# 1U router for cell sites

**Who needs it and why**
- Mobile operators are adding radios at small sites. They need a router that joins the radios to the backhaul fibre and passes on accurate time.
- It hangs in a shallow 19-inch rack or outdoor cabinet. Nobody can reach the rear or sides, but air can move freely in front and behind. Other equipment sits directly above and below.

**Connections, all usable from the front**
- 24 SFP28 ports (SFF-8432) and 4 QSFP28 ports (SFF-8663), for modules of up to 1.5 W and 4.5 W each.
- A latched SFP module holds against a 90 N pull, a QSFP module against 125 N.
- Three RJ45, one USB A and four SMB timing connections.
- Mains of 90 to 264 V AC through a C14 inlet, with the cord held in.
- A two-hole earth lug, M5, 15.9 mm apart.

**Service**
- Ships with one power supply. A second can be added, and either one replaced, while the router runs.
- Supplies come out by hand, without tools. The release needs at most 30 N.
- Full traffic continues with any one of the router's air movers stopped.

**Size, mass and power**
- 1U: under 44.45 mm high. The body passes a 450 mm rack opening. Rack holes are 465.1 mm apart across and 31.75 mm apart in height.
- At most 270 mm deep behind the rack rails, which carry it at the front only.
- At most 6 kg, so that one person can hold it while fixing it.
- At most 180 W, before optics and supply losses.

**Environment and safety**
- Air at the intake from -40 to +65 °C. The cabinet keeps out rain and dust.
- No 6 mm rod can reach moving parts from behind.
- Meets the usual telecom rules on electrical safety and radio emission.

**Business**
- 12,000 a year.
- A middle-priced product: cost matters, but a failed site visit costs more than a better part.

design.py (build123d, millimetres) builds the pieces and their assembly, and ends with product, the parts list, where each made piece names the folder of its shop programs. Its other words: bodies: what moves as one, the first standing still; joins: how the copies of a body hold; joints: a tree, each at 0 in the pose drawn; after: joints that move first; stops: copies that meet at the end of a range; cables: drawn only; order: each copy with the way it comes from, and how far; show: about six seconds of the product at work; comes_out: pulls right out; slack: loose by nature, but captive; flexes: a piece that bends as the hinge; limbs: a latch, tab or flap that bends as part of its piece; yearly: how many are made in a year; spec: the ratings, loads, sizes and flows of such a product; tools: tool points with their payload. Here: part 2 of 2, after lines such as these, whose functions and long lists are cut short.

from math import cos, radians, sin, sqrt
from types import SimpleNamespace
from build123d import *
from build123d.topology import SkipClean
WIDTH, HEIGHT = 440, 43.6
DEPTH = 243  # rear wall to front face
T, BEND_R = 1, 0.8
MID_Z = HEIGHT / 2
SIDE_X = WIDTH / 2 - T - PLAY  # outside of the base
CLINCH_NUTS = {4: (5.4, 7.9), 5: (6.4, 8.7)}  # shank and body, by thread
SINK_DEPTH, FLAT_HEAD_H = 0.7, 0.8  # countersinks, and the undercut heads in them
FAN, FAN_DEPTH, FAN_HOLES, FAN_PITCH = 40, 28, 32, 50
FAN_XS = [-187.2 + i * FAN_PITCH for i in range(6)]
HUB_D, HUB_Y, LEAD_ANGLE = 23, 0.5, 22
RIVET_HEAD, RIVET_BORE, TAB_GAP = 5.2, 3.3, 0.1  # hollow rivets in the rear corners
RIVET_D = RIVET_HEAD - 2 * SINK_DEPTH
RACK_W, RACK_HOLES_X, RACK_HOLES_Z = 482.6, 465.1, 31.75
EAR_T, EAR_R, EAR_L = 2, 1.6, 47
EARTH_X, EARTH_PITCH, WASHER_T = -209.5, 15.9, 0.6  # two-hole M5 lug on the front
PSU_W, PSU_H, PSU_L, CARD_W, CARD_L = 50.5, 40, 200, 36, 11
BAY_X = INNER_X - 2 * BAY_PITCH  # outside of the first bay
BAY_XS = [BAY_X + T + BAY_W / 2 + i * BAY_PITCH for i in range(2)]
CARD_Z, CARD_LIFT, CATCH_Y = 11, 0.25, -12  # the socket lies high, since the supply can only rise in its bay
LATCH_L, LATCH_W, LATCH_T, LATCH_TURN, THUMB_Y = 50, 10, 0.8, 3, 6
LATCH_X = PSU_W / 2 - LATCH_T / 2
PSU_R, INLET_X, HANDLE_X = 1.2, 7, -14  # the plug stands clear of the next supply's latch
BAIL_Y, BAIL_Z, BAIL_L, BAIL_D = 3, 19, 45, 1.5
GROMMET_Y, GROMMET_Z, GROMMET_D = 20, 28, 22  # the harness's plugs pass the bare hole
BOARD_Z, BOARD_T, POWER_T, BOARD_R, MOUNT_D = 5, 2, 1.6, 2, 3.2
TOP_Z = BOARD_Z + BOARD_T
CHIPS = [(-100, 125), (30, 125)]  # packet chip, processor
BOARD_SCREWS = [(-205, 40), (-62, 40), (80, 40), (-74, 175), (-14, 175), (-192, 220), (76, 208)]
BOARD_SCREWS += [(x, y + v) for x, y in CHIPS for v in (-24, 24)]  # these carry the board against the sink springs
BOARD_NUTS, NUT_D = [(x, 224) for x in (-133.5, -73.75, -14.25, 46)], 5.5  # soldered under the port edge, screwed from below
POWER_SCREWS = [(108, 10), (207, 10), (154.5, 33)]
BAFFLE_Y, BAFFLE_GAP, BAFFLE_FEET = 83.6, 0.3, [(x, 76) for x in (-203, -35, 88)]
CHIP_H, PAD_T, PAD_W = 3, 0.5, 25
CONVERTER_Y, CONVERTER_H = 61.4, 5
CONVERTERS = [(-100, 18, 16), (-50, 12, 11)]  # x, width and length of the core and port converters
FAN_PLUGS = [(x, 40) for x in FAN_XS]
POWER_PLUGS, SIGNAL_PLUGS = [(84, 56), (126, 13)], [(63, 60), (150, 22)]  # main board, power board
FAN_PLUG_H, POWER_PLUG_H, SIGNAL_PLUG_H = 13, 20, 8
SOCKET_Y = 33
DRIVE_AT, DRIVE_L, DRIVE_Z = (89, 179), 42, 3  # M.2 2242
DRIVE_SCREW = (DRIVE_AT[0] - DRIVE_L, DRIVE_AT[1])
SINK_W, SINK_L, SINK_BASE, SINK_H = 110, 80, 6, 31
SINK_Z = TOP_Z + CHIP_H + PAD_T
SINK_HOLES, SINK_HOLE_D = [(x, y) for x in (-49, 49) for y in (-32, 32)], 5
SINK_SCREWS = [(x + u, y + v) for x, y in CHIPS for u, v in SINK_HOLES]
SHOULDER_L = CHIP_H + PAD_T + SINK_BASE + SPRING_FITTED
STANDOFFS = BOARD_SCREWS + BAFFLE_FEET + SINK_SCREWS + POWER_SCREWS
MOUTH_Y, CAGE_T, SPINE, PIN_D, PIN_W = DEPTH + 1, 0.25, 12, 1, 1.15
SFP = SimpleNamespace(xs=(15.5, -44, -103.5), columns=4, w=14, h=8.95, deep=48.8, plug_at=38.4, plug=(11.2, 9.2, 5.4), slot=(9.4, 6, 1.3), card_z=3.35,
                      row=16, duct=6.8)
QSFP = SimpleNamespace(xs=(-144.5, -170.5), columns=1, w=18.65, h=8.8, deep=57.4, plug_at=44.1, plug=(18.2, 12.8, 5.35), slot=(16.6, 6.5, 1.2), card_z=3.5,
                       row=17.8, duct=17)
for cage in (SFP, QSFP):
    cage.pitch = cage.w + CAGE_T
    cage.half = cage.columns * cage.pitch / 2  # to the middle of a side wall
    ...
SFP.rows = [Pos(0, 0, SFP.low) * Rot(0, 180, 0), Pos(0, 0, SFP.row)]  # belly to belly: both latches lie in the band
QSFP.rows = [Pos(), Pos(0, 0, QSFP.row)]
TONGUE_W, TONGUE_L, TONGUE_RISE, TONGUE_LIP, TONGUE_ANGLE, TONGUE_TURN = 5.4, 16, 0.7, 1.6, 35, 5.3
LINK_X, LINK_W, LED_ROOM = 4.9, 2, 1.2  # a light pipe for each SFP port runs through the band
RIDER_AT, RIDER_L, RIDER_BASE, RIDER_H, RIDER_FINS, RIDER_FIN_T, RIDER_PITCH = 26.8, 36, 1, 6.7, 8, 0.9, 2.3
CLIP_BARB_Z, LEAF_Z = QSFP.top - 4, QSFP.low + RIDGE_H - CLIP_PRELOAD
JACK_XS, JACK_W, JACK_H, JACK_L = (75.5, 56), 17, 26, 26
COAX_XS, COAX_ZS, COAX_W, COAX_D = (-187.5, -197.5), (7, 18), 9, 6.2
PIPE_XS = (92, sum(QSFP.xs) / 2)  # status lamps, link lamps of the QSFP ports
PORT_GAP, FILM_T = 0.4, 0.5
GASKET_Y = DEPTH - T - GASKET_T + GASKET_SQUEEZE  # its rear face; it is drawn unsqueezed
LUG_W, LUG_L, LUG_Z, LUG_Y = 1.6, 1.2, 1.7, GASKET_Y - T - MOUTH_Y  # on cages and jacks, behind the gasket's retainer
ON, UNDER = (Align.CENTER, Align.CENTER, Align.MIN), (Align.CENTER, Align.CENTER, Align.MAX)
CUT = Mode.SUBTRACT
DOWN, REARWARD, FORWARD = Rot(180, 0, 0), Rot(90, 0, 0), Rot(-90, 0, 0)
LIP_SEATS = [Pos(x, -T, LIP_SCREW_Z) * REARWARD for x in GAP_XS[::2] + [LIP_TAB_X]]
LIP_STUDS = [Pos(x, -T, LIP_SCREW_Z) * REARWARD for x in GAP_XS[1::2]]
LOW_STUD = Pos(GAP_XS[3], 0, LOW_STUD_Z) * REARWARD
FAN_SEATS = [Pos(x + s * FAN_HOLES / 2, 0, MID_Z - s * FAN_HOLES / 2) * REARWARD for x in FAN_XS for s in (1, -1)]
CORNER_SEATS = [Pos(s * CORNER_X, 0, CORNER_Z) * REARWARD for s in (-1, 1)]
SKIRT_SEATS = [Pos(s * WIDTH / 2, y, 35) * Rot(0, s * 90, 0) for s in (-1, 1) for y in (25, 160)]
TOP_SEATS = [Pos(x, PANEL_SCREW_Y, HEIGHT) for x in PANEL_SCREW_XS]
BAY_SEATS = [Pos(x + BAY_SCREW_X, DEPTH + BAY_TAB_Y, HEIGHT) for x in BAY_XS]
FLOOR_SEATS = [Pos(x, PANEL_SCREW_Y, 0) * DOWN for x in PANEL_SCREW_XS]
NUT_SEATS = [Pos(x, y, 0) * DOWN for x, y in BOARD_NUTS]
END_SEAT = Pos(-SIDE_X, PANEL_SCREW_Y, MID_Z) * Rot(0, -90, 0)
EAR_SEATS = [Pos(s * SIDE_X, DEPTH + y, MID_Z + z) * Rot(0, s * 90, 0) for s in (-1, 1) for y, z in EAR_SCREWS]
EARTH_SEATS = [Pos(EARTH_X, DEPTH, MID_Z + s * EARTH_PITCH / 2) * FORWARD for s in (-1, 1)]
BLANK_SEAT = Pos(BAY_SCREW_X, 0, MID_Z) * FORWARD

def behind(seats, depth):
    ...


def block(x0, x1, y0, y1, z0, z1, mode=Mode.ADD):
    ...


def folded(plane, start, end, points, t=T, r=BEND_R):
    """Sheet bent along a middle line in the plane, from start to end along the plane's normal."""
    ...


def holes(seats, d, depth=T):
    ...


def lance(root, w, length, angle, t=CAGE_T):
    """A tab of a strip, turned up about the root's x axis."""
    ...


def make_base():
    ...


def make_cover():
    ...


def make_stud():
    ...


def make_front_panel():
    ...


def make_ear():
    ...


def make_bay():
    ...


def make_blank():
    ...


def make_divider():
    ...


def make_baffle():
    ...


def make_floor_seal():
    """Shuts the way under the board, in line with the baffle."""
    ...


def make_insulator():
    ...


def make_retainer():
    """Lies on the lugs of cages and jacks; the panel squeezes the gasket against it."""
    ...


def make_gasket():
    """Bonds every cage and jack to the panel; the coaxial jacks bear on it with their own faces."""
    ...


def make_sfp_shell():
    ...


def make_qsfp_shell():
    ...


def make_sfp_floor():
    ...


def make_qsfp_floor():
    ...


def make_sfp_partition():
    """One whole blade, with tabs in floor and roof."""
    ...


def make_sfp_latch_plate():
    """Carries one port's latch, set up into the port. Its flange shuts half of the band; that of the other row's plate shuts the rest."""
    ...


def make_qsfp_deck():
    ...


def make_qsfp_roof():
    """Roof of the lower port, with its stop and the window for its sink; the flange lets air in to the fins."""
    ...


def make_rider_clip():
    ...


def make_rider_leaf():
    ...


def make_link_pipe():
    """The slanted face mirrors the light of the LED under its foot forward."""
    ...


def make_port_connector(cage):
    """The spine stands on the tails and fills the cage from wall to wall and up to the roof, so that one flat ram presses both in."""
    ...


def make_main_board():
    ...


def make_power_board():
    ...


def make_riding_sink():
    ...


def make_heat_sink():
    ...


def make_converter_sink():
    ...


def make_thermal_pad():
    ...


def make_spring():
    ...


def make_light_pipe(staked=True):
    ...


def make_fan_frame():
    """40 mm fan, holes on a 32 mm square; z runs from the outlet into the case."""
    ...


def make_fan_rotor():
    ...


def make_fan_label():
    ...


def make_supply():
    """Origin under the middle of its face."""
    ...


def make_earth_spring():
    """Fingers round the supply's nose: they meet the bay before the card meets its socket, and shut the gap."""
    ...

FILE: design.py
def make_cord_bail():
    """Swings in behind the mains plug, where its saddle clicks over the cord; origin on its pivot."""
    half = [(0, 0, BAIL_Z - 3.5), (0, 0, BAIL_Z), (0, BAIL_L, BAIL_Z), (0, BAIL_L, 4), (-6, BAIL_L, 4)]
    with BuildPart() as bail:
        with BuildLine() as wire:
            FilletPolyline(*half, *[(x, y, -z) for x, y, z in half[::-1]], radius=1.2)
        with BuildSketch(Plane.XY.offset(half[0][2])):
            Circle(BAIL_D / 2)
        sweep(path=wire.wire())
    return bail.part


def make_supply_handle():
    with BuildPart() as handle:
        add(folded(Plane.YZ, -3, 3, [(0, -15), (24, -15), (24, 15), (0, 15)], 3, 4))
    return handle.part

def make_supply_latch():
    """A spring strip with a barb lanced out of it; origin at its root."""
    with BuildPart() as latch:
        block(-LATCH_T / 2, LATCH_T / 2, 0, LATCH_L + THUMB_Y, -LATCH_W / 2, LATCH_W / 2)
        lance(Pos(0, LATCH_L + CATCH_Y - 6) * Rot(0, 90, 0), LATCH_W / 2, 6, 14, LATCH_T)
    return latch.part


def make_thumb_pad():
    with BuildPart() as pad:
        block(-1.5, 1.5, THUMB_Y - 4, THUMB_Y + 10, -LATCH_W / 2 - 1, LATCH_W / 2 + 1)
        fillet(pad.edges().filter_by(Axis.X).group_by(Axis.Y)[-1], 3)
        block(-LATCH_T / 2, LATCH_T / 2, 0, THUMB_Y, -LATCH_W / 2, LATCH_W / 2, CUT)
    return pad.part


def make_supply_socket():
    z = CARD_Z + CARD_LIFT - BOARD_Z - POWER_T
    with BuildPart() as socket:
        Box(CARD_W + 6, 14, 2 * z, align=ON)
        block(-CARD_W / 2 - 0.5, CARD_W / 2 + 0.5, -2, 7, z - 1.1, z + 1.1, CUT)
        chamfer(socket.faces().sort_by(Axis.Y)[-1].inner_wires()[0].edges(), 1.5)
    return socket.part


def make_chip(w):
    with BuildPart() as chip:
        Box(w, w, 1.8, align=ON)
        Box(PAD_W, PAD_W, CHIP_H, align=ON)
    return chip.part


def make_converter(w, length):
    with BuildPart() as converter:
        Box(w, length, CONVERTER_H, align=ON)
    return converter.part


def rj45(place):
    """Jack 11.9 x 6.8 with latch slots of 6.3 and 4.06, its catch 2.4 deep."""
    with Locations(place):
        block(-5.95, 5.95, -8.7, 0, 0, 6.8, CUT)
        block(-3.15, 3.15, -11, 0, 0, 8.3, CUT)
        block(-2.03, 2.03, -11, 0, 0, 9.9, CUT)
        block(-3.15, 3.15, -11, -2.4, 0, 9.9, CUT)


def make_jack(usb):
    with BuildPart() as jack:
        block(-JACK_W / 2, JACK_W / 2, -JACK_L, 0, 0, JACK_H)
        block(-JACK_W / 2 - 0.8, JACK_W / 2 + 0.8, LUG_Y - 0.5, LUG_Y, 0, JACK_H + 0.8)  # panel stop
        rj45(Pos(0, 0, JACK_H / 2 + 1.5))
        if usb:  # USB A
            block(-6.25, 6.25, -9, 0, 4, 9.1, CUT)
            block(-5.55, 5.55, -9, -0.5, 6.7, 8.5)
        else:  # both latches face outward
            rj45(Pos(0, 0, JACK_H / 2 - 1.5) * Rot(0, 180, 0))
    return jack.part


def make_coax_jack():
    face = GASKET_Y - MOUTH_Y
    with BuildPart() as jack:
        block(-COAX_W / 2, COAX_W / 2, -16, face, 0, COAX_ZS[-1] + 4.5)
        with Locations(*[Pos(0, face, z) * FORWARD for z in COAX_ZS]):  # SMB
            Cylinder(COAX_D / 2, 5, align=ON)
            Cylinder(1.85, 9, align=ON)
        holes([Pos(0, face + 9, z) * FORWARD for z in COAX_ZS], 2.1, 3.5)
    return jack.part


def make_plug(w, length, h):
    """A board header and the cable housing that latches into it, as one piece"""
    with BuildPart() as plug:
        Box(w, length, h * 0.6, align=ON)
        Box(w - 1, length - 1, h, align=ON)
    return plug.part


def make_drive():
    with BuildPart() as drive:
        block(-DRIVE_L, 0, -11, 11, 0, 0.8)
        block(6 - DRIVE_L, -8, -9, 9, 0, 2)
        holes([Pos(-DRIVE_L, 0, 0.8)], 3.5)
    return drive.part


def make_drive_socket():
    with BuildPart() as socket:
        block(-3, 5, -12, 12, 0, DRIVE_Z + 2)
        block(-3, 0, -11.05, 11.05, DRIVE_Z, DRIVE_Z + 0.85, CUT)
    return socket.part


def make_solder_nut(d, h):
    with BuildPart() as nut:
        Cylinder(NUT_D / 2, h, align=ON)
        Hole(d / 2)
    return nut.part


def make_grommet():
    with BuildPart() as grommet:
        Cylinder(GROMMET_D / 2 + 1.5, T + 3)
        Cylinder(GROMMET_D, T, mode=CUT)
        Cylinder(GROMMET_D / 2, T)
        Hole(7.5)
    return grommet.part


def screw(d, length, head):
    """Adds the shank to a head that stands already, and sinks a cross recess into its top."""
    Cylinder(d / 2, length, align=UNDER)
    with BuildPart(mode=Mode.PRIVATE) as recess:
        Cone(d / 6, d / 2, d / 2, align=UNDER)
        with PolarLocations(0, 4):
            block(d / 9, d, d / 9, d, -d, 0, CUT)
    with Locations((0, 0, head)):
        add(recess.part, mode=CUT)


def make_flat_screw(d, length, head_d):
    with BuildPart() as flat:
        Cone(head_d / 2 - FLAT_HEAD_H, head_d / 2, FLAT_HEAD_H, align=UNDER)
        screw(d, length, 0)
    return flat.part


def make_pan_screw(d, length, head_d, head_h):
    with BuildPart() as pan:
        Cylinder(head_d / 2, head_h, align=ON)
        fillet(pan.edges().sort_by(Axis.Z)[-1], head_h / 2)
        screw(d, length, head_h)
    return pan.part


def make_captive_screw():
    with BuildPart() as captive:
        Cylinder(1.5, T + 0.4, align=UNDER)
        Hole(1.1)
    return make_pan_screw(3, 6, 5.6, 2.4) - captive.part


def make_rivet():
    with BuildPart() as rivet:
        Cone(RIVET_D / 2, RIVET_HEAD / 2, SINK_DEPTH, align=UNDER)
        Cylinder(RIVET_D / 2, 2 * T + TAB_GAP, align=UNDER)
        with Locations((0, 0, -2 * T - TAB_GAP)):
            Cylinder(RIVET_HEAD / 2, 0.3, align=UNDER)
        Hole(RIVET_BORE / 2)
    return rivet.part


def make_toothed_washer():
    with BuildPart() as washer:
        with BuildSketch():
            Circle(5)
            Circle(2.65, mode=CUT)
            with PolarLocations(5, 8):
                Rectangle(2.4, 1.4, mode=CUT)
        extrude(amount=WASHER_T)
    return washer.part


def make_shoulder_screw():
    with BuildPart() as shoulder:
        Cylinder(SINK_HOLE_D / 2 - 0.2, SHOULDER_L, align=ON)
        with Locations((0, 0, SHOULDER_L)):
            Cylinder(4, 2.5, align=ON)
        screw(3, 6, SHOULDER_L + 2.5)
    return shoulder.part


def make_standoff():
    with BuildPart() as standoff:
        Cylinder(2.1, BOARD_Z, align=ON)
        Hole(1.5)
    return standoff.part


def make_clinch_nut(d):
    shank, body = CLINCH_NUTS[d]
    with BuildPart() as nut:
        Cylinder(body / 2, 2, align=ON)
        Cylinder(shank / 2, 0.9, align=UNDER)
        Hole(d / 2)
    return nut.part


# ---------------------------------------------------------------- assembly

FAN_PLACES = [Pos(x, T, MID_Z) * FORWARD * Rot(0, 0, 180 if i else 0) for i, x in enumerate(FAN_XS)]
SFP_PLACES, QSFP_PLACES = ([Pos(x, MOUTH_Y, TOP_Z) for x in cage.xs] for cage in (SFP, QSFP))
COLUMNS = [place * Pos(x, 0) for place in SFP_PLACES for x in SFP.ports]
SUPPLY = Pos(BAY_XS[1], DEPTH, 2 * T)
BAIL_PIVOT = (BAY_XS[1] + INLET_X, DEPTH + BAIL_Y, 2 * T + PSU_H / 2)
LATCH_ROOT = (BAY_XS[1] + LATCH_X, DEPTH - LATCH_L, 2 * T + PSU_H / 2)

BLANK = Pos(BAY_XS[0], DEPTH, 0)

if __name__ == "__main__":
    stud, ear, bay = make_stud(), make_ear(), make_bay()
    sink, small_sink, pad, spring = make_heat_sink(), make_converter_sink(), make_thermal_pad(), make_spring()
    sfp_shell, sfp_floor, partition, latch_plate = make_sfp_shell(), make_sfp_floor(), make_sfp_partition(), make_sfp_latch_plate()
    qsfp_shell, qsfp_floor, qsfp_roof, qsfp_deck = make_qsfp_shell(), make_qsfp_floor(), make_qsfp_roof(), make_qsfp_deck()
    sfp_connector, qsfp_connector, link_pipe, light_pipe = make_port_connector(SFP), make_port_connector(QSFP), make_link_pipe(), make_light_pipe()
    frame, rotor, label, socket, coax = make_fan_frame(), make_fan_rotor(), make_fan_label(), make_supply_socket(), make_coax_jack()
    fan_plug, power_plug, signal_plug = make_plug(10.2, 5.8, FAN_PLUG_H), make_plug(18, 9.6, POWER_PLUG_H), make_plug(18, 4.5, SIGNAL_PLUG_H)
    case_screw, fan_screw, shoulder_screw = make_flat_screw(3, 4, 5.5), make_flat_screw(4, 10, 6), make_shoulder_screw()
    board_screw, ear_screw, earth_screw = make_pan_screw(3, 6, 5.6, 2.4), make_pan_screw(4, 6, 8, 3.1), make_pan_screw(5, 10, 9.5, 3.7)
    standoff, ear_nut, earth_nut = make_standoff(), make_clinch_nut(4), make_clinch_nut(5)
    board_nut, rivet, washer = make_solder_nut(3, BOARD_Z - T), make_rivet(), make_toothed_washer()
    rider, clip, leaf = make_riding_sink(), make_rider_clip(), make_rider_leaf()
    assembly = Compound(children=[
        make_base(),  # Base-1
        make_cover(),  # Cover-1
        make_front_panel(),  # Front panel-1
        *[seat * stud for seat in LIP_STUDS + [LOW_STUD]],  # Stud
        *[Pos(s * SIDE_X, DEPTH, MID_Z) * Rot(0, 90 - s * 90, 0) * ear for s in (-1, 1)],  # Ear
        *[Pos(x, DEPTH, 0) * bay for x in BAY_XS],  # Supply bay
        BLANK * make_blank(),  # Bay blank-1
        make_divider(),  # Divider-1
        make_baffle(),  # Air baffle-1
        Pos(0, 0, T) * make_insulator(),  # Floor insulator-1
        Pos(0, BAFFLE_Y + T / 2, T + FILM_T) * make_floor_seal(),  # Floor seal-1
        Pos(0, GASKET_Y, 0) * make_retainer(),  # Gasket retainer-1
        Pos(0, GASKET_Y, 0) * make_gasket(),  # Port gasket-1
        Pos(0, 0, BOARD_Z) * make_main_board(),  # Main board-1
        Pos(0, 0, BOARD_Z) * make_power_board(),  # Power board-1
        *[place * sfp_shell for place in SFP_PLACES],  # SFP cage
        *[place * sfp_floor for place in SFP_PLACES],  # SFP floor
        *[place * Pos(x, 0) * partition for place in SFP_PLACES for x in SFP.walls],  # SFP partition
        *[column * row * latch_plate for column in COLUMNS for row in SFP.rows],  # SFP latch plate
        *[column * sfp_connector for column in COLUMNS],  # SFP connector
        *[column * Pos(s * LINK_X, 0) * link_pipe for column in COLUMNS for s in (-1, 1)],  # Link pipe
        *[place * qsfp_shell for place in QSFP_PLACES],  # QSFP cage
        *[place * qsfp_floor for place in QSFP_PLACES],  # QSFP floor
        *[place * Pos(0, 0, QSFP.low - CAGE_T) * qsfp_roof for place in QSFP_PLACES],  # QSFP stop plate
        *[place * Pos(0, 0, QSFP.row) * qsfp_deck for place in QSFP_PLACES],  # QSFP deck
        *[place * qsfp_connector for place in QSFP_PLACES],  # QSFP connector
        *[place * Pos(0, -RIDER_AT, z) * rider for z in (QSFP.low, QSFP.top) for place in QSFP_PLACES],  # Riding sink
        *[place * Pos(0, -RIDER_AT, LEAF_Z) * leaf for place in QSFP_PLACES],  # Sink leaf
        *[place * Pos(0, -RIDER_AT, 0) * clip for place in QSFP_PLACES],  # Sink clip
        Pos(*CHIPS[0], TOP_Z) * make_chip(31),  # Packet chip-1
        Pos(*CHIPS[1], TOP_Z) * make_chip(27),  # Processor-1
        Pos(CONVERTERS[0][0], CONVERTER_Y, TOP_Z) * make_converter(*CONVERTERS[0][1:]),  # Core converter-1
        Pos(CONVERTERS[1][0], CONVERTER_Y, TOP_Z) * make_converter(*CONVERTERS[1][1:]),  # Port converter-1
        *[Pos(x, CONVERTER_Y, TOP_Z + CONVERTER_H) * small_sink for x, *_ in CONVERTERS],  # Converter sink
        *[Pos(x, y, TOP_Z + CHIP_H) * pad for x, y in CHIPS],  # Thermal pad
        *[Pos(x, y, SINK_Z) * sink for x, y in CHIPS],  # Heat sink
        *[Pos(x, y, SINK_Z + SINK_BASE) * spring for x, y in SINK_SCREWS],  # Sink spring
        *[Pos(x, y, TOP_Z) * shoulder_screw for x, y in SINK_SCREWS],  # Shoulder screw
        *[Pos(x, 0, TOP_Z) * light_pipe for x in PIPE_XS],  # Light pipe
        Pos(JACK_XS[0], MOUTH_Y, TOP_Z) * make_jack(usb=False),  # Management jack-1
        Pos(JACK_XS[1], MOUTH_Y, TOP_Z) * make_jack(usb=True),  # Timing jack-1
        *[Pos(x, MOUTH_Y, TOP_Z) * coax for x in COAX_XS],  # Coax jack
        Pos(*DRIVE_AT, TOP_Z) * make_drive_socket(),  # Drive socket-1
        Pos(*DRIVE_SCREW, TOP_Z) * make_solder_nut(2, DRIVE_Z),  # Drive post-1
        *[Pos(x, y, T) * board_nut for x, y in BOARD_NUTS],  # Board nut
        Pos(*DRIVE_AT, TOP_Z + DRIVE_Z) * make_drive(),  # Drive-1
        Pos(*DRIVE_SCREW, TOP_Z + DRIVE_Z + 0.8) * make_pan_screw(2, 3, 5, 0.8),  # Drive screw-1
        *[Pos(x, y, TOP_Z) * fan_plug for x, y in FAN_PLUGS],  # Fan connector
        *[Pos(*at, BOARD_Z + t) * power_plug for at, t in zip(POWER_PLUGS, (BOARD_T, POWER_T))],  # Power connector
        *[Pos(*at, BOARD_Z + t) * signal_plug for at, t in zip(SIGNAL_PLUGS, (BOARD_T, POWER_T))],  # Signal connector
        *[Pos(x, SOCKET_Y, BOARD_Z + POWER_T) * socket for x in BAY_XS],  # Supply socket
        Pos(BAY_X + T / 2, GROMMET_Y, GROMMET_Z) * Rot(0, 90, 0) * make_grommet(),  # Grommet-1
        *[place * frame for place in FAN_PLACES],  # Fan frame
        *[place * rotor for place in FAN_PLACES],  # Fan rotor
        *[place * Pos(0, 0, HUB_Y) * label for place in FAN_PLACES],  # Fan label
        SUPPLY * make_supply(),  # Power supply-1
        SUPPLY * Pos(HANDLE_X, 0, PSU_H / 2) * make_supply_handle(),  # Supply handle-1
        SUPPLY * make_earth_spring(),  # Earth spring-1
        Pos(BAIL_PIVOT) * make_cord_bail(),  # Cord bail-1
        Pos(LATCH_ROOT) * make_supply_latch(),  # Supply latch-1
        Pos(LATCH_ROOT) * Pos(0, LATCH_L) * make_thumb_pad(),  # Thumb pad-1
        *[seat * fan_screw for seat in FAN_SEATS],  # Fan screw
        *[seat * case_screw for seat in NUT_SEATS + FLOOR_SEATS + [END_SEAT]],  # Case screw
        *[seat * case_screw for seat in LIP_SEATS + SKIRT_SEATS + TOP_SEATS + BAY_SEATS],  # Case screw
        *[Pos(x, y, z) * board_screw for at, z in ((BOARD_SCREWS, TOP_Z), (POWER_SCREWS, BOARD_Z + POWER_T), (BAFFLE_FEET, TOP_Z + T)) for x, y in at],  # Board screw
        BLANK * BLANK_SEAT * Pos(0, 0, T) * make_captive_screw(),  # Blank screw-1
        *[seat * ear_screw for seat in behind(EAR_SEATS, -EAR_T)],  # Ear screw
        *[Pos(x, y) * standoff for x, y in STANDOFFS],  # Standoff
        *[seat * DOWN * ear_nut for seat in behind(EAR_SEATS, T)],  # Ear nut
        *[seat * DOWN * earth_nut for seat in behind(EARTH_SEATS, T)],  # Earth nut
        *[seat * washer for seat in EARTH_SEATS],  # Earth washer
        *[seat * earth_screw for seat in behind(EARTH_SEATS, -WASHER_T)],  # Earth screw
        *[seat * rivet for seat in CORNER_SEATS],  # Corner rivet
    ])


def copies(name, last, first=1):
    return [f"{name}-{i}" for i in range(first, last + 1)]


def made(folder, material, finish, **more):
    return {"folder": folder, "material": material, "finish": finish, **more}


def bought(name, material, finish, grams, **more):
    return {"bought": name, "material": material, "finish": finish, "grams": grams, **more}


def thread(d, pitch, start, end, male=True):
    return [{"male": male, "d": d, "pitch": pitch, "from": [0, 0, start], "to": [0, 0, end]}]


def put(names, way=(0, 0, 1), travel=60):
    return {"put": [names] if isinstance(names, str) else names, "from": list(way), "travel": travel}


STEEL, GREY, SILVER, BRONZE = "galvanised steel DX51D", "#59626f paint", "nickel silver", "phosphor bronze"
FAN_UNIT = "fan 40 x 28 12 V 10.8 W 31 CFM 700 Pa, four wires"
PSU_UNIT = "hot-swap power supply 90-264 V AC to 12 V 250 W, fused, self-cooled"
REAR, FRONT, LEFT, RIGHT, BELOW = (0, -1, 0), (0, 1, 0), (-1, 0, 0), (1, 0, 0), (0, 0, -1)
SOLDERED = ["Packet chip-1", "Processor-1", "Core converter-1", "Port converter-1", "Management jack-1", "Timing jack-1",
            *copies("Coax jack", 2), "Drive socket-1", "Drive post-1", *copies("Fan connector", 6), "Power connector-1", "Signal connector-1"]
POWER_PARTS = [*copies("Supply socket", 2), "Power connector-2", "Signal connector-2"]


def fan_lead(i, k):
    """Wire k of fan i: from the hub out through the frame's side, and over into its connector."""
    s, (x, y), a, offset = -1 if i else 1, FAN_PLUGS[i], radians(LEAD_ANGLE), 1.1 * (k - 1.5)
    hub, rim = ([x + s * (r * cos(a) - offset * sin(a)), 2.2, MID_Z + s * (r * sin(a) + offset * cos(a))] for r in (HUB_D / 2, FAN / 2 + 2))
    out = [s * cos(a), 0, s * sin(a)]
    return [["case", hub, out], ["case", rim, out], ["case", [x + s * (FAN / 2 + 4), 20, rim[2]], [0, 1, 0]],
            ["case", [x + s * 14, y - 5, 29 + 1.1 * k], [-s, 0.4, 0]], ["case", [x + 2.54 * (k - 1.5), y, TOP_Z + FAN_PLUG_H], [0, 0, -1]]]


def power_lead(column, row):
    """One 16 AWG wire of the harness, from the power board through the grommet to the main board."""
    (x0, y0), (x1, y1), u, v = POWER_PLUGS[1], POWER_PLUGS[0], 4.2 * column, 2.75 * row
    return [["case", [x0 + u, y0 - v, BOARD_Z + POWER_T + POWER_PLUG_H], [0, 0, 1]], ["case", [x0 - 13, y0 + 3 - v, 34 + 2.6 * column], [-1, 0.2, -0.2]],
            ["case", [BAY_X, GROMMET_Y - 1.3 * row, GROMMET_Z + 2.6 * column], [-1, 0, 0]], ["case", [89 - 1.3 * row, 38, 34 + 2.6 * column], [0, 1, 0.2]],
            ["case", [x1 - u, y1 + v, TOP_Z + POWER_PLUG_H], [0, 0, -1]]]


def signal_lead(k):
    """One wire of the supplies' management lead, which runs beside the harness."""
    (x0, y0), (x1, y1), u, z = SIGNAL_PLUGS[1], SIGNAL_PLUGS[0], 2 * (k - 3.5), GROMMET_Z + 1.1 * (k - 3.5)
    return [["case", [x0 + u, y0, BOARD_Z + POWER_T + SIGNAL_PLUG_H], [0, 0, 1]], ["case", [x0 - 20, y0 + 3, z], [-1, 0, 0]],
            ["case", [BAY_X, GROMMET_Y + 4, z], [-1, 0, 0]], ["case", [91, 34, z - 3], [-0.3, 1, 0]], ["case", [72, 46, z - 3], [-1, 0.8, 0]],
            ["case", [x1 - u, y1, TOP_Z + SIGNAL_PLUG_H], [0, 0, -1]]]


def sfp_steps(i):
    """Each column is built round its connector; columns and partitions are stacked sideways, and shell and floor snap over them."""
    columns = range(4 * i - 3, 4 * i + 1)
    steps = [{"group": f"column {n}", "steps": [put(f"SFP connector-{n}"), put(f"SFP latch plate-{2 * n - 1}", FRONT), put(f"SFP latch plate-{2 * n}", FRONT),
                                                put(copies("Link pipe", 2 * n, 2 * n - 1), REAR, 70)]} for n in columns]
    stack = [name for n in columns for name in (f"@column {n}", f"SFP partition-{n - i + 1}")][:-1]
    return steps + [{"group": f"SFP {i}", "steps": [*[put(name, RIGHT, 20) for name in stack], put(f"SFP cage-{i}"), put(f"SFP floor-{i}", BELOW, 10)]}]


product = {
    "name": "1U cell site router",
    "yearly": 12000,
    "pieces": {
        "Base": made("base", STEEL, GREY),
        "Cover": made("cover", STEEL, GREY),
        "Front panel": made("front_panel", STEEL, GREY),
        "Stud": made("stud", "cold-heading steel C10C", GREY),
        "Ear": made("ear", STEEL, GREY),
        "Supply bay": made("bay", STEEL, "zinc steel"),  # bays and divider are masked while the base is coated
        "Bay blank": made("blank", STEEL, "zinc steel"),
        "Divider": made("divider", STEEL, "zinc steel"),
        "Air baffle": made("baffle", STEEL, "zinc steel"),
        "Floor insulator": made("insulator", "PC V0", "black plastic"),
        "Floor seal": made("floor_seal", "foam", "black foam"),  # flame-retardant and insulating
        "Gasket retainer": made("retainer", STEEL, "zinc steel"),
        "Port gasket": made("gasket", "foam", "grey foam"),  # nickel-plated conductive foam
        "Main board": made("main_board", "FR4", "green"),  # low-loss laminate
        "Power board": made("power_board", "FR4", "green"),
        "SFP cage": made("sfp_shell", SILVER, "nickel"),
        "SFP floor": made("sfp_floor", SILVER, "nickel"),
        "SFP partition": made("sfp_partition", SILVER, "nickel"),
        "SFP latch plate": made("sfp_latch_plate", SILVER, "nickel"),
        "QSFP cage": made("qsfp_shell", "stainless steel 304", "stainless steel"),  # half hard, so that the latch flaps spring back and hold 125 N
        "QSFP floor": made("qsfp_floor", SILVER, "nickel"),
        "QSFP stop plate": made("qsfp_roof", SILVER, "nickel"),
        "QSFP deck": made("qsfp_deck", SILVER, "nickel"),
        "Riding sink": made("riding_sink", "aluminium 6063-T6", "black anodised aluminium"),
        "Sink clip": made("rider_clip", BRONZE, "bronze", flexible=True),
        "Sink leaf": made("rider_leaf", BRONZE, "bronze", flexible=True),
        "Heat sink": made("heat_sink", "aluminium 6063-T6", "black anodised aluminium"),
        "Converter sink": made("converter_sink", "aluminium 6063-T6", "black anodised aluminium"),
        "Thermal pad": made("thermal_pad", "silicone", "grey rubber"),  # ceramic-filled, 6 W/mK
        "Sink spring": made("spring", "spring steel", "blackened steel"),
        "Light pipe": made("light_pipe", "PC", "clear", set=True),
        "Link pipe": made("link_pipe", "PC", "clear"),
        # A bought unit goes by the material of its outside
        "SFP connector": bought("SFP28 2x1 press-fit connector", "LCP", "black plastic", 6),
        "QSFP connector": bought("QSFP28 2x1 press-fit connector", "LCP", "black plastic", 10),
        "Packet chip": bought("packet processor BGA 31 x 31, 45 W", "copper", "nickel", 12),
        "Processor": bought("four-core processor BGA 27 x 27, 17 W", "copper", "nickel", 9),
        "Core converter": bought("step-down module 12 V to 0.8 V 60 A, loss 3.6 W", "epoxy", "black plastic", 4),
        "Port converter": bought("step-down module 12 V to 3.3 V 22 A, loss 2.6 W", "epoxy", "black plastic", 2),
        "Management jack": bought("shielded RJ45 jack 2x1 with magnetics", "brass", "nickel", 12),
        "Timing jack": bought("shielded RJ45 jack over USB A", "brass", "nickel", 11),
        "Coax jack": bought("stacked right-angle SMB jack, 50 ohm", "brass", "gold", 9),
        "Drive socket": bought("M.2 socket, key M", "LCP", "black plastic", 1),
        "Drive post": bought("solder nut M2 x 3", "brass", "tin", 0.4, threads=thread(2, 0.4, DRIVE_Z, 0, False)),
        "Board nut": bought("solder nut M3 x 4", "steel", "tin", 0.5, threads=thread(3, 0.5, 0, BOARD_Z - T, False)),
        "Drive": bought("M.2 2242 solid-state drive 3.3 V 1.5 W", "FR4", "#1c3f6e plastic", 4),
        "Drive screw": bought("wafer head screw M2x3, cross recess", "steel", "nickel", 0.2, threads=thread(2, 0.4, 0, -3)),
        "Fan connector": bought("4-pin locking header with plug, 2.54 pitch", "PA66", "white plastic", 1),
        "Power connector": bought("2x4 power header with latching plug, 4.2 pitch, 9 A a pin", "PA66", "black plastic", 7),
        "Signal connector": bought("8-pin header with plug, 2.0 pitch", "PA66", "white plastic", 1),
        "Supply socket": bought("card-edge power connector 40 A with 8 signal contacts", "LCP", "black plastic", 9),
        "Grommet": bought("rubber grommet 22 x 15", "rubber", "black rubber", 2),  # slit, to go round the harness
        "Fan frame": bought(FAN_UNIT, "PBT-GF30", "black plastic", 32),
        "Fan rotor": bought(FAN_UNIT, "PBT-GF30", "black plastic", 16),
        "Fan label": bought("self-adhesive polyester hub label 22", "PET", "#dfe4ee plastic", 0.1),  # it comes on the fan
        "Power supply": bought(PSU_UNIT, "steel", "zinc steel", 620),
        "Supply handle": bought(PSU_UNIT, "PC", "black plastic", 6),
        "Supply latch": bought(PSU_UNIT, "stainless steel 301", "stainless steel", 3.5, flexible=True),
        "Earth spring": bought(PSU_UNIT, "stainless steel 301", "stainless steel", 0.8, flexible=True),
        "Cord bail": bought(PSU_UNIT, "stainless steel 301", "stainless steel", 2),
        "Thumb pad": bought(PSU_UNIT, "PC", "#b5442a plastic", 0.5),
        "Fan screw": bought("countersunk thread-forming screw 4x10, cross recess", "steel", "nickel", 1, threads=thread(4, -1.5, -FLAT_HEAD_H, -10)),
        "Case screw": bought("undercut countersunk screw M3x4, cross recess", "steel", "nickel", 0.3, threads=thread(3, 0.5, -FLAT_HEAD_H, -4)),
        "Shoulder screw": bought("heat sink shoulder screw M3, cross recess", "steel", "nickel", 3, threads=thread(3, 0.5, 0, -6)),
        "Board screw": {"bought": "ISO7045 M3x6"},  # all machine screws have a locking patch

        "Blank screw": bought("captive pan head screw M3x6 with waisted shank, cross recess", "steel", "zinc steel", 0.5, threads=thread(3, 0.5, -T - 0.4, -6)),
        "Corner rivet": bought("countersunk tubular rivet 3.8 x 2.1, head painted", "steel", GREY, 0.1, set=True),
        "Earth screw": {"bought": "ISO7045 M5x10"},
        "Earth washer": bought("toothed lock washer DIN 6797 A 5.3", "steel", "zinc steel", 0.2),
        "Ear screw": {"bought": "ISO7045 M4x6"},
        "Standoff": {"bought": "STANDOFF M3x5"},
        "Ear nut": {"bought": "CLINCH M4"},
        "Earth nut": {"bought": "CLINCH M5"},
    },
    "bodies": {"case": ["Base-1"], "supply": ["Power supply-1", "Supply handle-1", "Earth spring-1"], "latch": ["Supply latch-1", "Thumb pad-1"],
               "bail": ["Cord bail-1"], **{f"rotor {i}": [f"Fan rotor-{i}"] for i in range(1, 7)}},
    "joins": [
        *[[name, "Base-1", "weld"] for name in [*copies("Supply bay", 2), "Divider-1"]],  # spot welds
        *[[name, "Base-1", "press"] for name in [*copies("Standoff", len(STANDOFFS)), *copies("Ear nut", 8)]],  # clinched
        *[[name, "Front panel-1", "press"] for name in copies("Earth nut", 2)],  # clinched
        *[[name, "Base-1", "stake"] for name in copies("Corner rivet", 2)],
        ["Stud-4", "Base-1", "press"], *[[name, "Cover-1", "press"] for name in copies("Stud", 3)],  # knurled
        *[[name, "Main board-1", "solder"] for name in SOLDERED + copies("Board nut", 4)],
        *[[name, "Main board-1", "solder"] for name in copies("SFP connector", 12) + copies("QSFP connector", 2)],
        *[[name, "Power board-1", "solder"] for name in POWER_PARTS],
        *[[name, "Main board-1", "press"] for name in [*copies("SFP cage", 3), *copies("QSFP cage", 2), *copies("SFP partition", 9)]],
        *[[f"{name}-{i}", f"QSFP cage-{i}", "snap"] for i in (1, 2) for name in ("Sink clip", "Sink leaf")],  # the sinks under them rise 0.3 on a module
        *[[f"{name}-{i}", f"QSFP cage-{i}", "snap"] for i in (1, 2) for name in ("QSFP floor", "QSFP stop plate", "QSFP deck")],
        *[[name, f"SFP cage-{i}", "snap"] for i in (1, 2, 3) for name in (f"SFP floor-{i}", *[f"SFP latch plate-{8 * i - k}" for k in (0, 1, 6, 7)])],
        *[[name, "Main board-1", "stake"] for name in copies("Light pipe", 2)],
        *[[f"Thermal pad-{i}", f"Heat sink-{i}", "glue"] for i in (1, 2)],  # it clings by its own tack, and the springs clamp it
        ["Converter sink-1", "Core converter-1", "glue"], ["Converter sink-2", "Port converter-1", "glue"],  # thermal adhesive
        *[[f"Fan label-{i}", f"Fan frame-{i}", "glue"] for i in range(1, 7)],
        ["Floor insulator-1", "Base-1", "glue"], ["Floor seal-1", "Floor insulator-1", "glue"], ["Port gasket-1", "Gasket retainer-1", "glue"],
    ],
    "joints": [
        *[{"name": f"fan {i + 1}", "type": "hinge", "on": "case", "moves": f"rotor {i + 1}", "at": [x, T, MID_Z], "axis": [0, 1, 0]} for i, x in enumerate(FAN_XS)],
        {"name": "supply", "type": "slide", "on": "case", "moves": "supply", "at": [BAY_XS[1], DEPTH, MID_Z], "axis": [0, 1, 0],
         "range": [0, PSU_L + CARD_L], "comes_out": True, "after": {"latch": LATCH_TURN}},
        {"name": "latch", "type": "hinge", "on": "supply", "moves": "latch", "at": LATCH_ROOT, "axis": [0, 0, 1], "range": [0, LATCH_TURN], "flexes": "Supply latch-1"},
        {"name": "cord bail", "type": "hinge", "on": "supply", "moves": "bail", "at": BAIL_PIVOT, "axis": [0, 0, 1], "slack": True},
    ],
    "limbs": [  # one of the 24 tongues; the others, and the QSFP flaps, bend alike
        {"name": "port latch", "of": "SFP latch plate-2", "at": [SFP.xs[0] + SFP.ports[0], MOUTH_Y - TONGUE_L, TOP_Z + SFP.row + CAGE_T / 2], "axis": [-1, 0, 0],
         "range": [0, TONGUE_TURN], "box": [[-TONGUE_W / 2 - 0.2, -TONGUE_L, -1], [TONGUE_W / 2 + 0.2, 2, 1.5]]}],
    "stops": [{"joint": "supply", "at": 0, "between": ["Power supply-1", "Supply bay-2"]}],
    "cables": [
        *[{"d": 1, "finish": f"{colour} plastic", "through": fan_lead(i, k)} for i in range(6) for k, colour in enumerate(("black", "red", "yellow", "blue"))],
        *[{"d": 2.4, "finish": f"{colour} plastic", "through": power_lead(column, row)} for column in (-1.5, -0.5, 0.5, 1.5) for row, colour in ((1, "red"), (-1, "black"))],
        *[{"d": 1, "finish": "grey plastic", "through": signal_lead(k)} for k in range(8)],
    ],
    "order": [
        put("Base-1"), put(copies("Standoff", len(STANDOFFS)), BELOW, 10), put(copies("Ear nut", 4), RIGHT, 10), put(copies("Ear nut", 8, 5), LEFT, 10),
        put(copies("Corner rivet", 2), REAR, 10), put("Stud-4", REAR, 10),
        put("Supply bay-1"), put("Supply bay-2"), put("Divider-1"),
        put("Floor insulator-1"), put("Floor seal-1"), put("Grommet-1", LEFT, 10),
        *[step for i in (1, 2, 3) for step in sfp_steps(i)],
        *[{"group": f"QSFP {i}", "steps": [
            put(f"QSFP stop plate-{i}"), put(f"Riding sink-{i}"), put(f"Sink leaf-{i}"), put(f"QSFP connector-{i}", REAR), put(f"QSFP deck-{i}", FRONT),
            put(f"QSFP cage-{i}"), put(f"QSFP floor-{i}", BELOW, 10)]} for i in (1, 2)],
        {"group": "main board", "steps": [
            put("Main board-1"), put(copies("Board nut", 4), BELOW, 10), put(SOLDERED),
            put("Drive-1", LEFT, 10), put("Drive screw-1"),  # the drive goes in tilted
            *[put(f"@{cage}") for cage in ("SFP 1", "SFP 2", "SFP 3", "QSFP 1", "QSFP 2")],
            put(copies("Riding sink", 4, 3)), put(copies("Sink clip", 2)), put(copies("Light pipe", 2)),
            put("Gasket retainer-1", FRONT, 20), put("Port gasket-1", FRONT, 20), put(copies("Converter sink", 2))]},
        put("@main board"), put(copies("Board screw", 11)), put(copies("Case screw", 4), BELOW, 10),
        {"group": "power board", "steps": [put("Power board-1"), put(POWER_PARTS)]},
        put("@power board"), put(copies("Board screw", 14, 12)),
        put(copies("Thermal pad", 2)), put(copies("Heat sink", 2)), put(copies("Sink spring", 8)), put(copies("Shoulder screw", 8)),
        put("Air baffle-1"), put(copies("Board screw", 17, 15)),
        {"group": "panel", "steps": [put("Front panel-1"), put(copies("Earth nut", 2), REAR, 15)]},
        put("@panel", FRONT, 30), put("Case screw-10", LEFT, 10), put(copies("Case screw", 9, 5), BELOW, 10),
        *[step for i in range(1, 7) for step in (
            {"group": f"fan {i}", "steps": [put([f"Fan frame-{i}", f"Fan rotor-{i}"]), put(f"Fan label-{i}", REAR, 10)]}, put(f"@fan {i}"))],
        put(copies("Fan screw", 12), REAR, 15),
        {"group": "cover", "steps": [put("Cover-1"), put(copies("Stud", 3), REAR, 10)]},
        {"put": ["@cover"], "path": [[0, -6, 0], [0, 0, 40]]},
        put(copies("Case screw", 14, 11), REAR, 10), put(copies("Case screw", 16, 15), LEFT, 10), put(copies("Case screw", 18, 17), RIGHT, 10), put(copies("Case screw", 25, 19)),
        put("Ear-1", LEFT, 10), put(copies("Ear screw", 4), LEFT, 10), put("Ear-2", RIGHT, 10), put(copies("Ear screw", 8, 5), RIGHT, 10),
        put(copies("Earth washer", 2), FRONT, 10), put(copies("Earth screw", 2), FRONT, 15), put("Bay blank-1", FRONT, 20), put("Blank screw-1", FRONT, 10),
        put(["Power supply-1", "Supply handle-1", "Earth spring-1", "Cord bail-1", "Supply latch-1", "Thumb pad-1"], FRONT, 220),
    ],
    "show": [
        {"light": True, "move": {f"fan {i}": 1440 for i in range(1, 7)}, "seconds": 2.5, "steady": True},
        {"light": False, "move": {"latch": LATCH_TURN}, "seconds": 0.4}, {"move": {"supply": 140}, "seconds": 1.4},
        {"move": {"supply": 0}, "seconds": 1.4}, {"move": {"latch": 0}, "seconds": 0.3},
    ],
    "spec": {
        "size": [RACK_W, None, HEIGHT], "volts": 230, "watts": 150,  # without optics, which add 54 W
        "mates": [["Ear-1", "rack 19 1U"], ["SFP cage-1", "SFP cage"], ["QSFP cage-1", "QSFP cage"], ["Management jack-1", "RJ45 jack"],
                  ["Power supply-1", "C14"], ["Fan frame-1", "fan 40"]],
        "swap": {"pull": [0, 1, 0], "grip": "Supply handle-1", "release": "latch", "tools": False},
        "air": {"in": [0, 1, 0], "watts": 204, "rise": 12, "inlet": 65},
    },
}
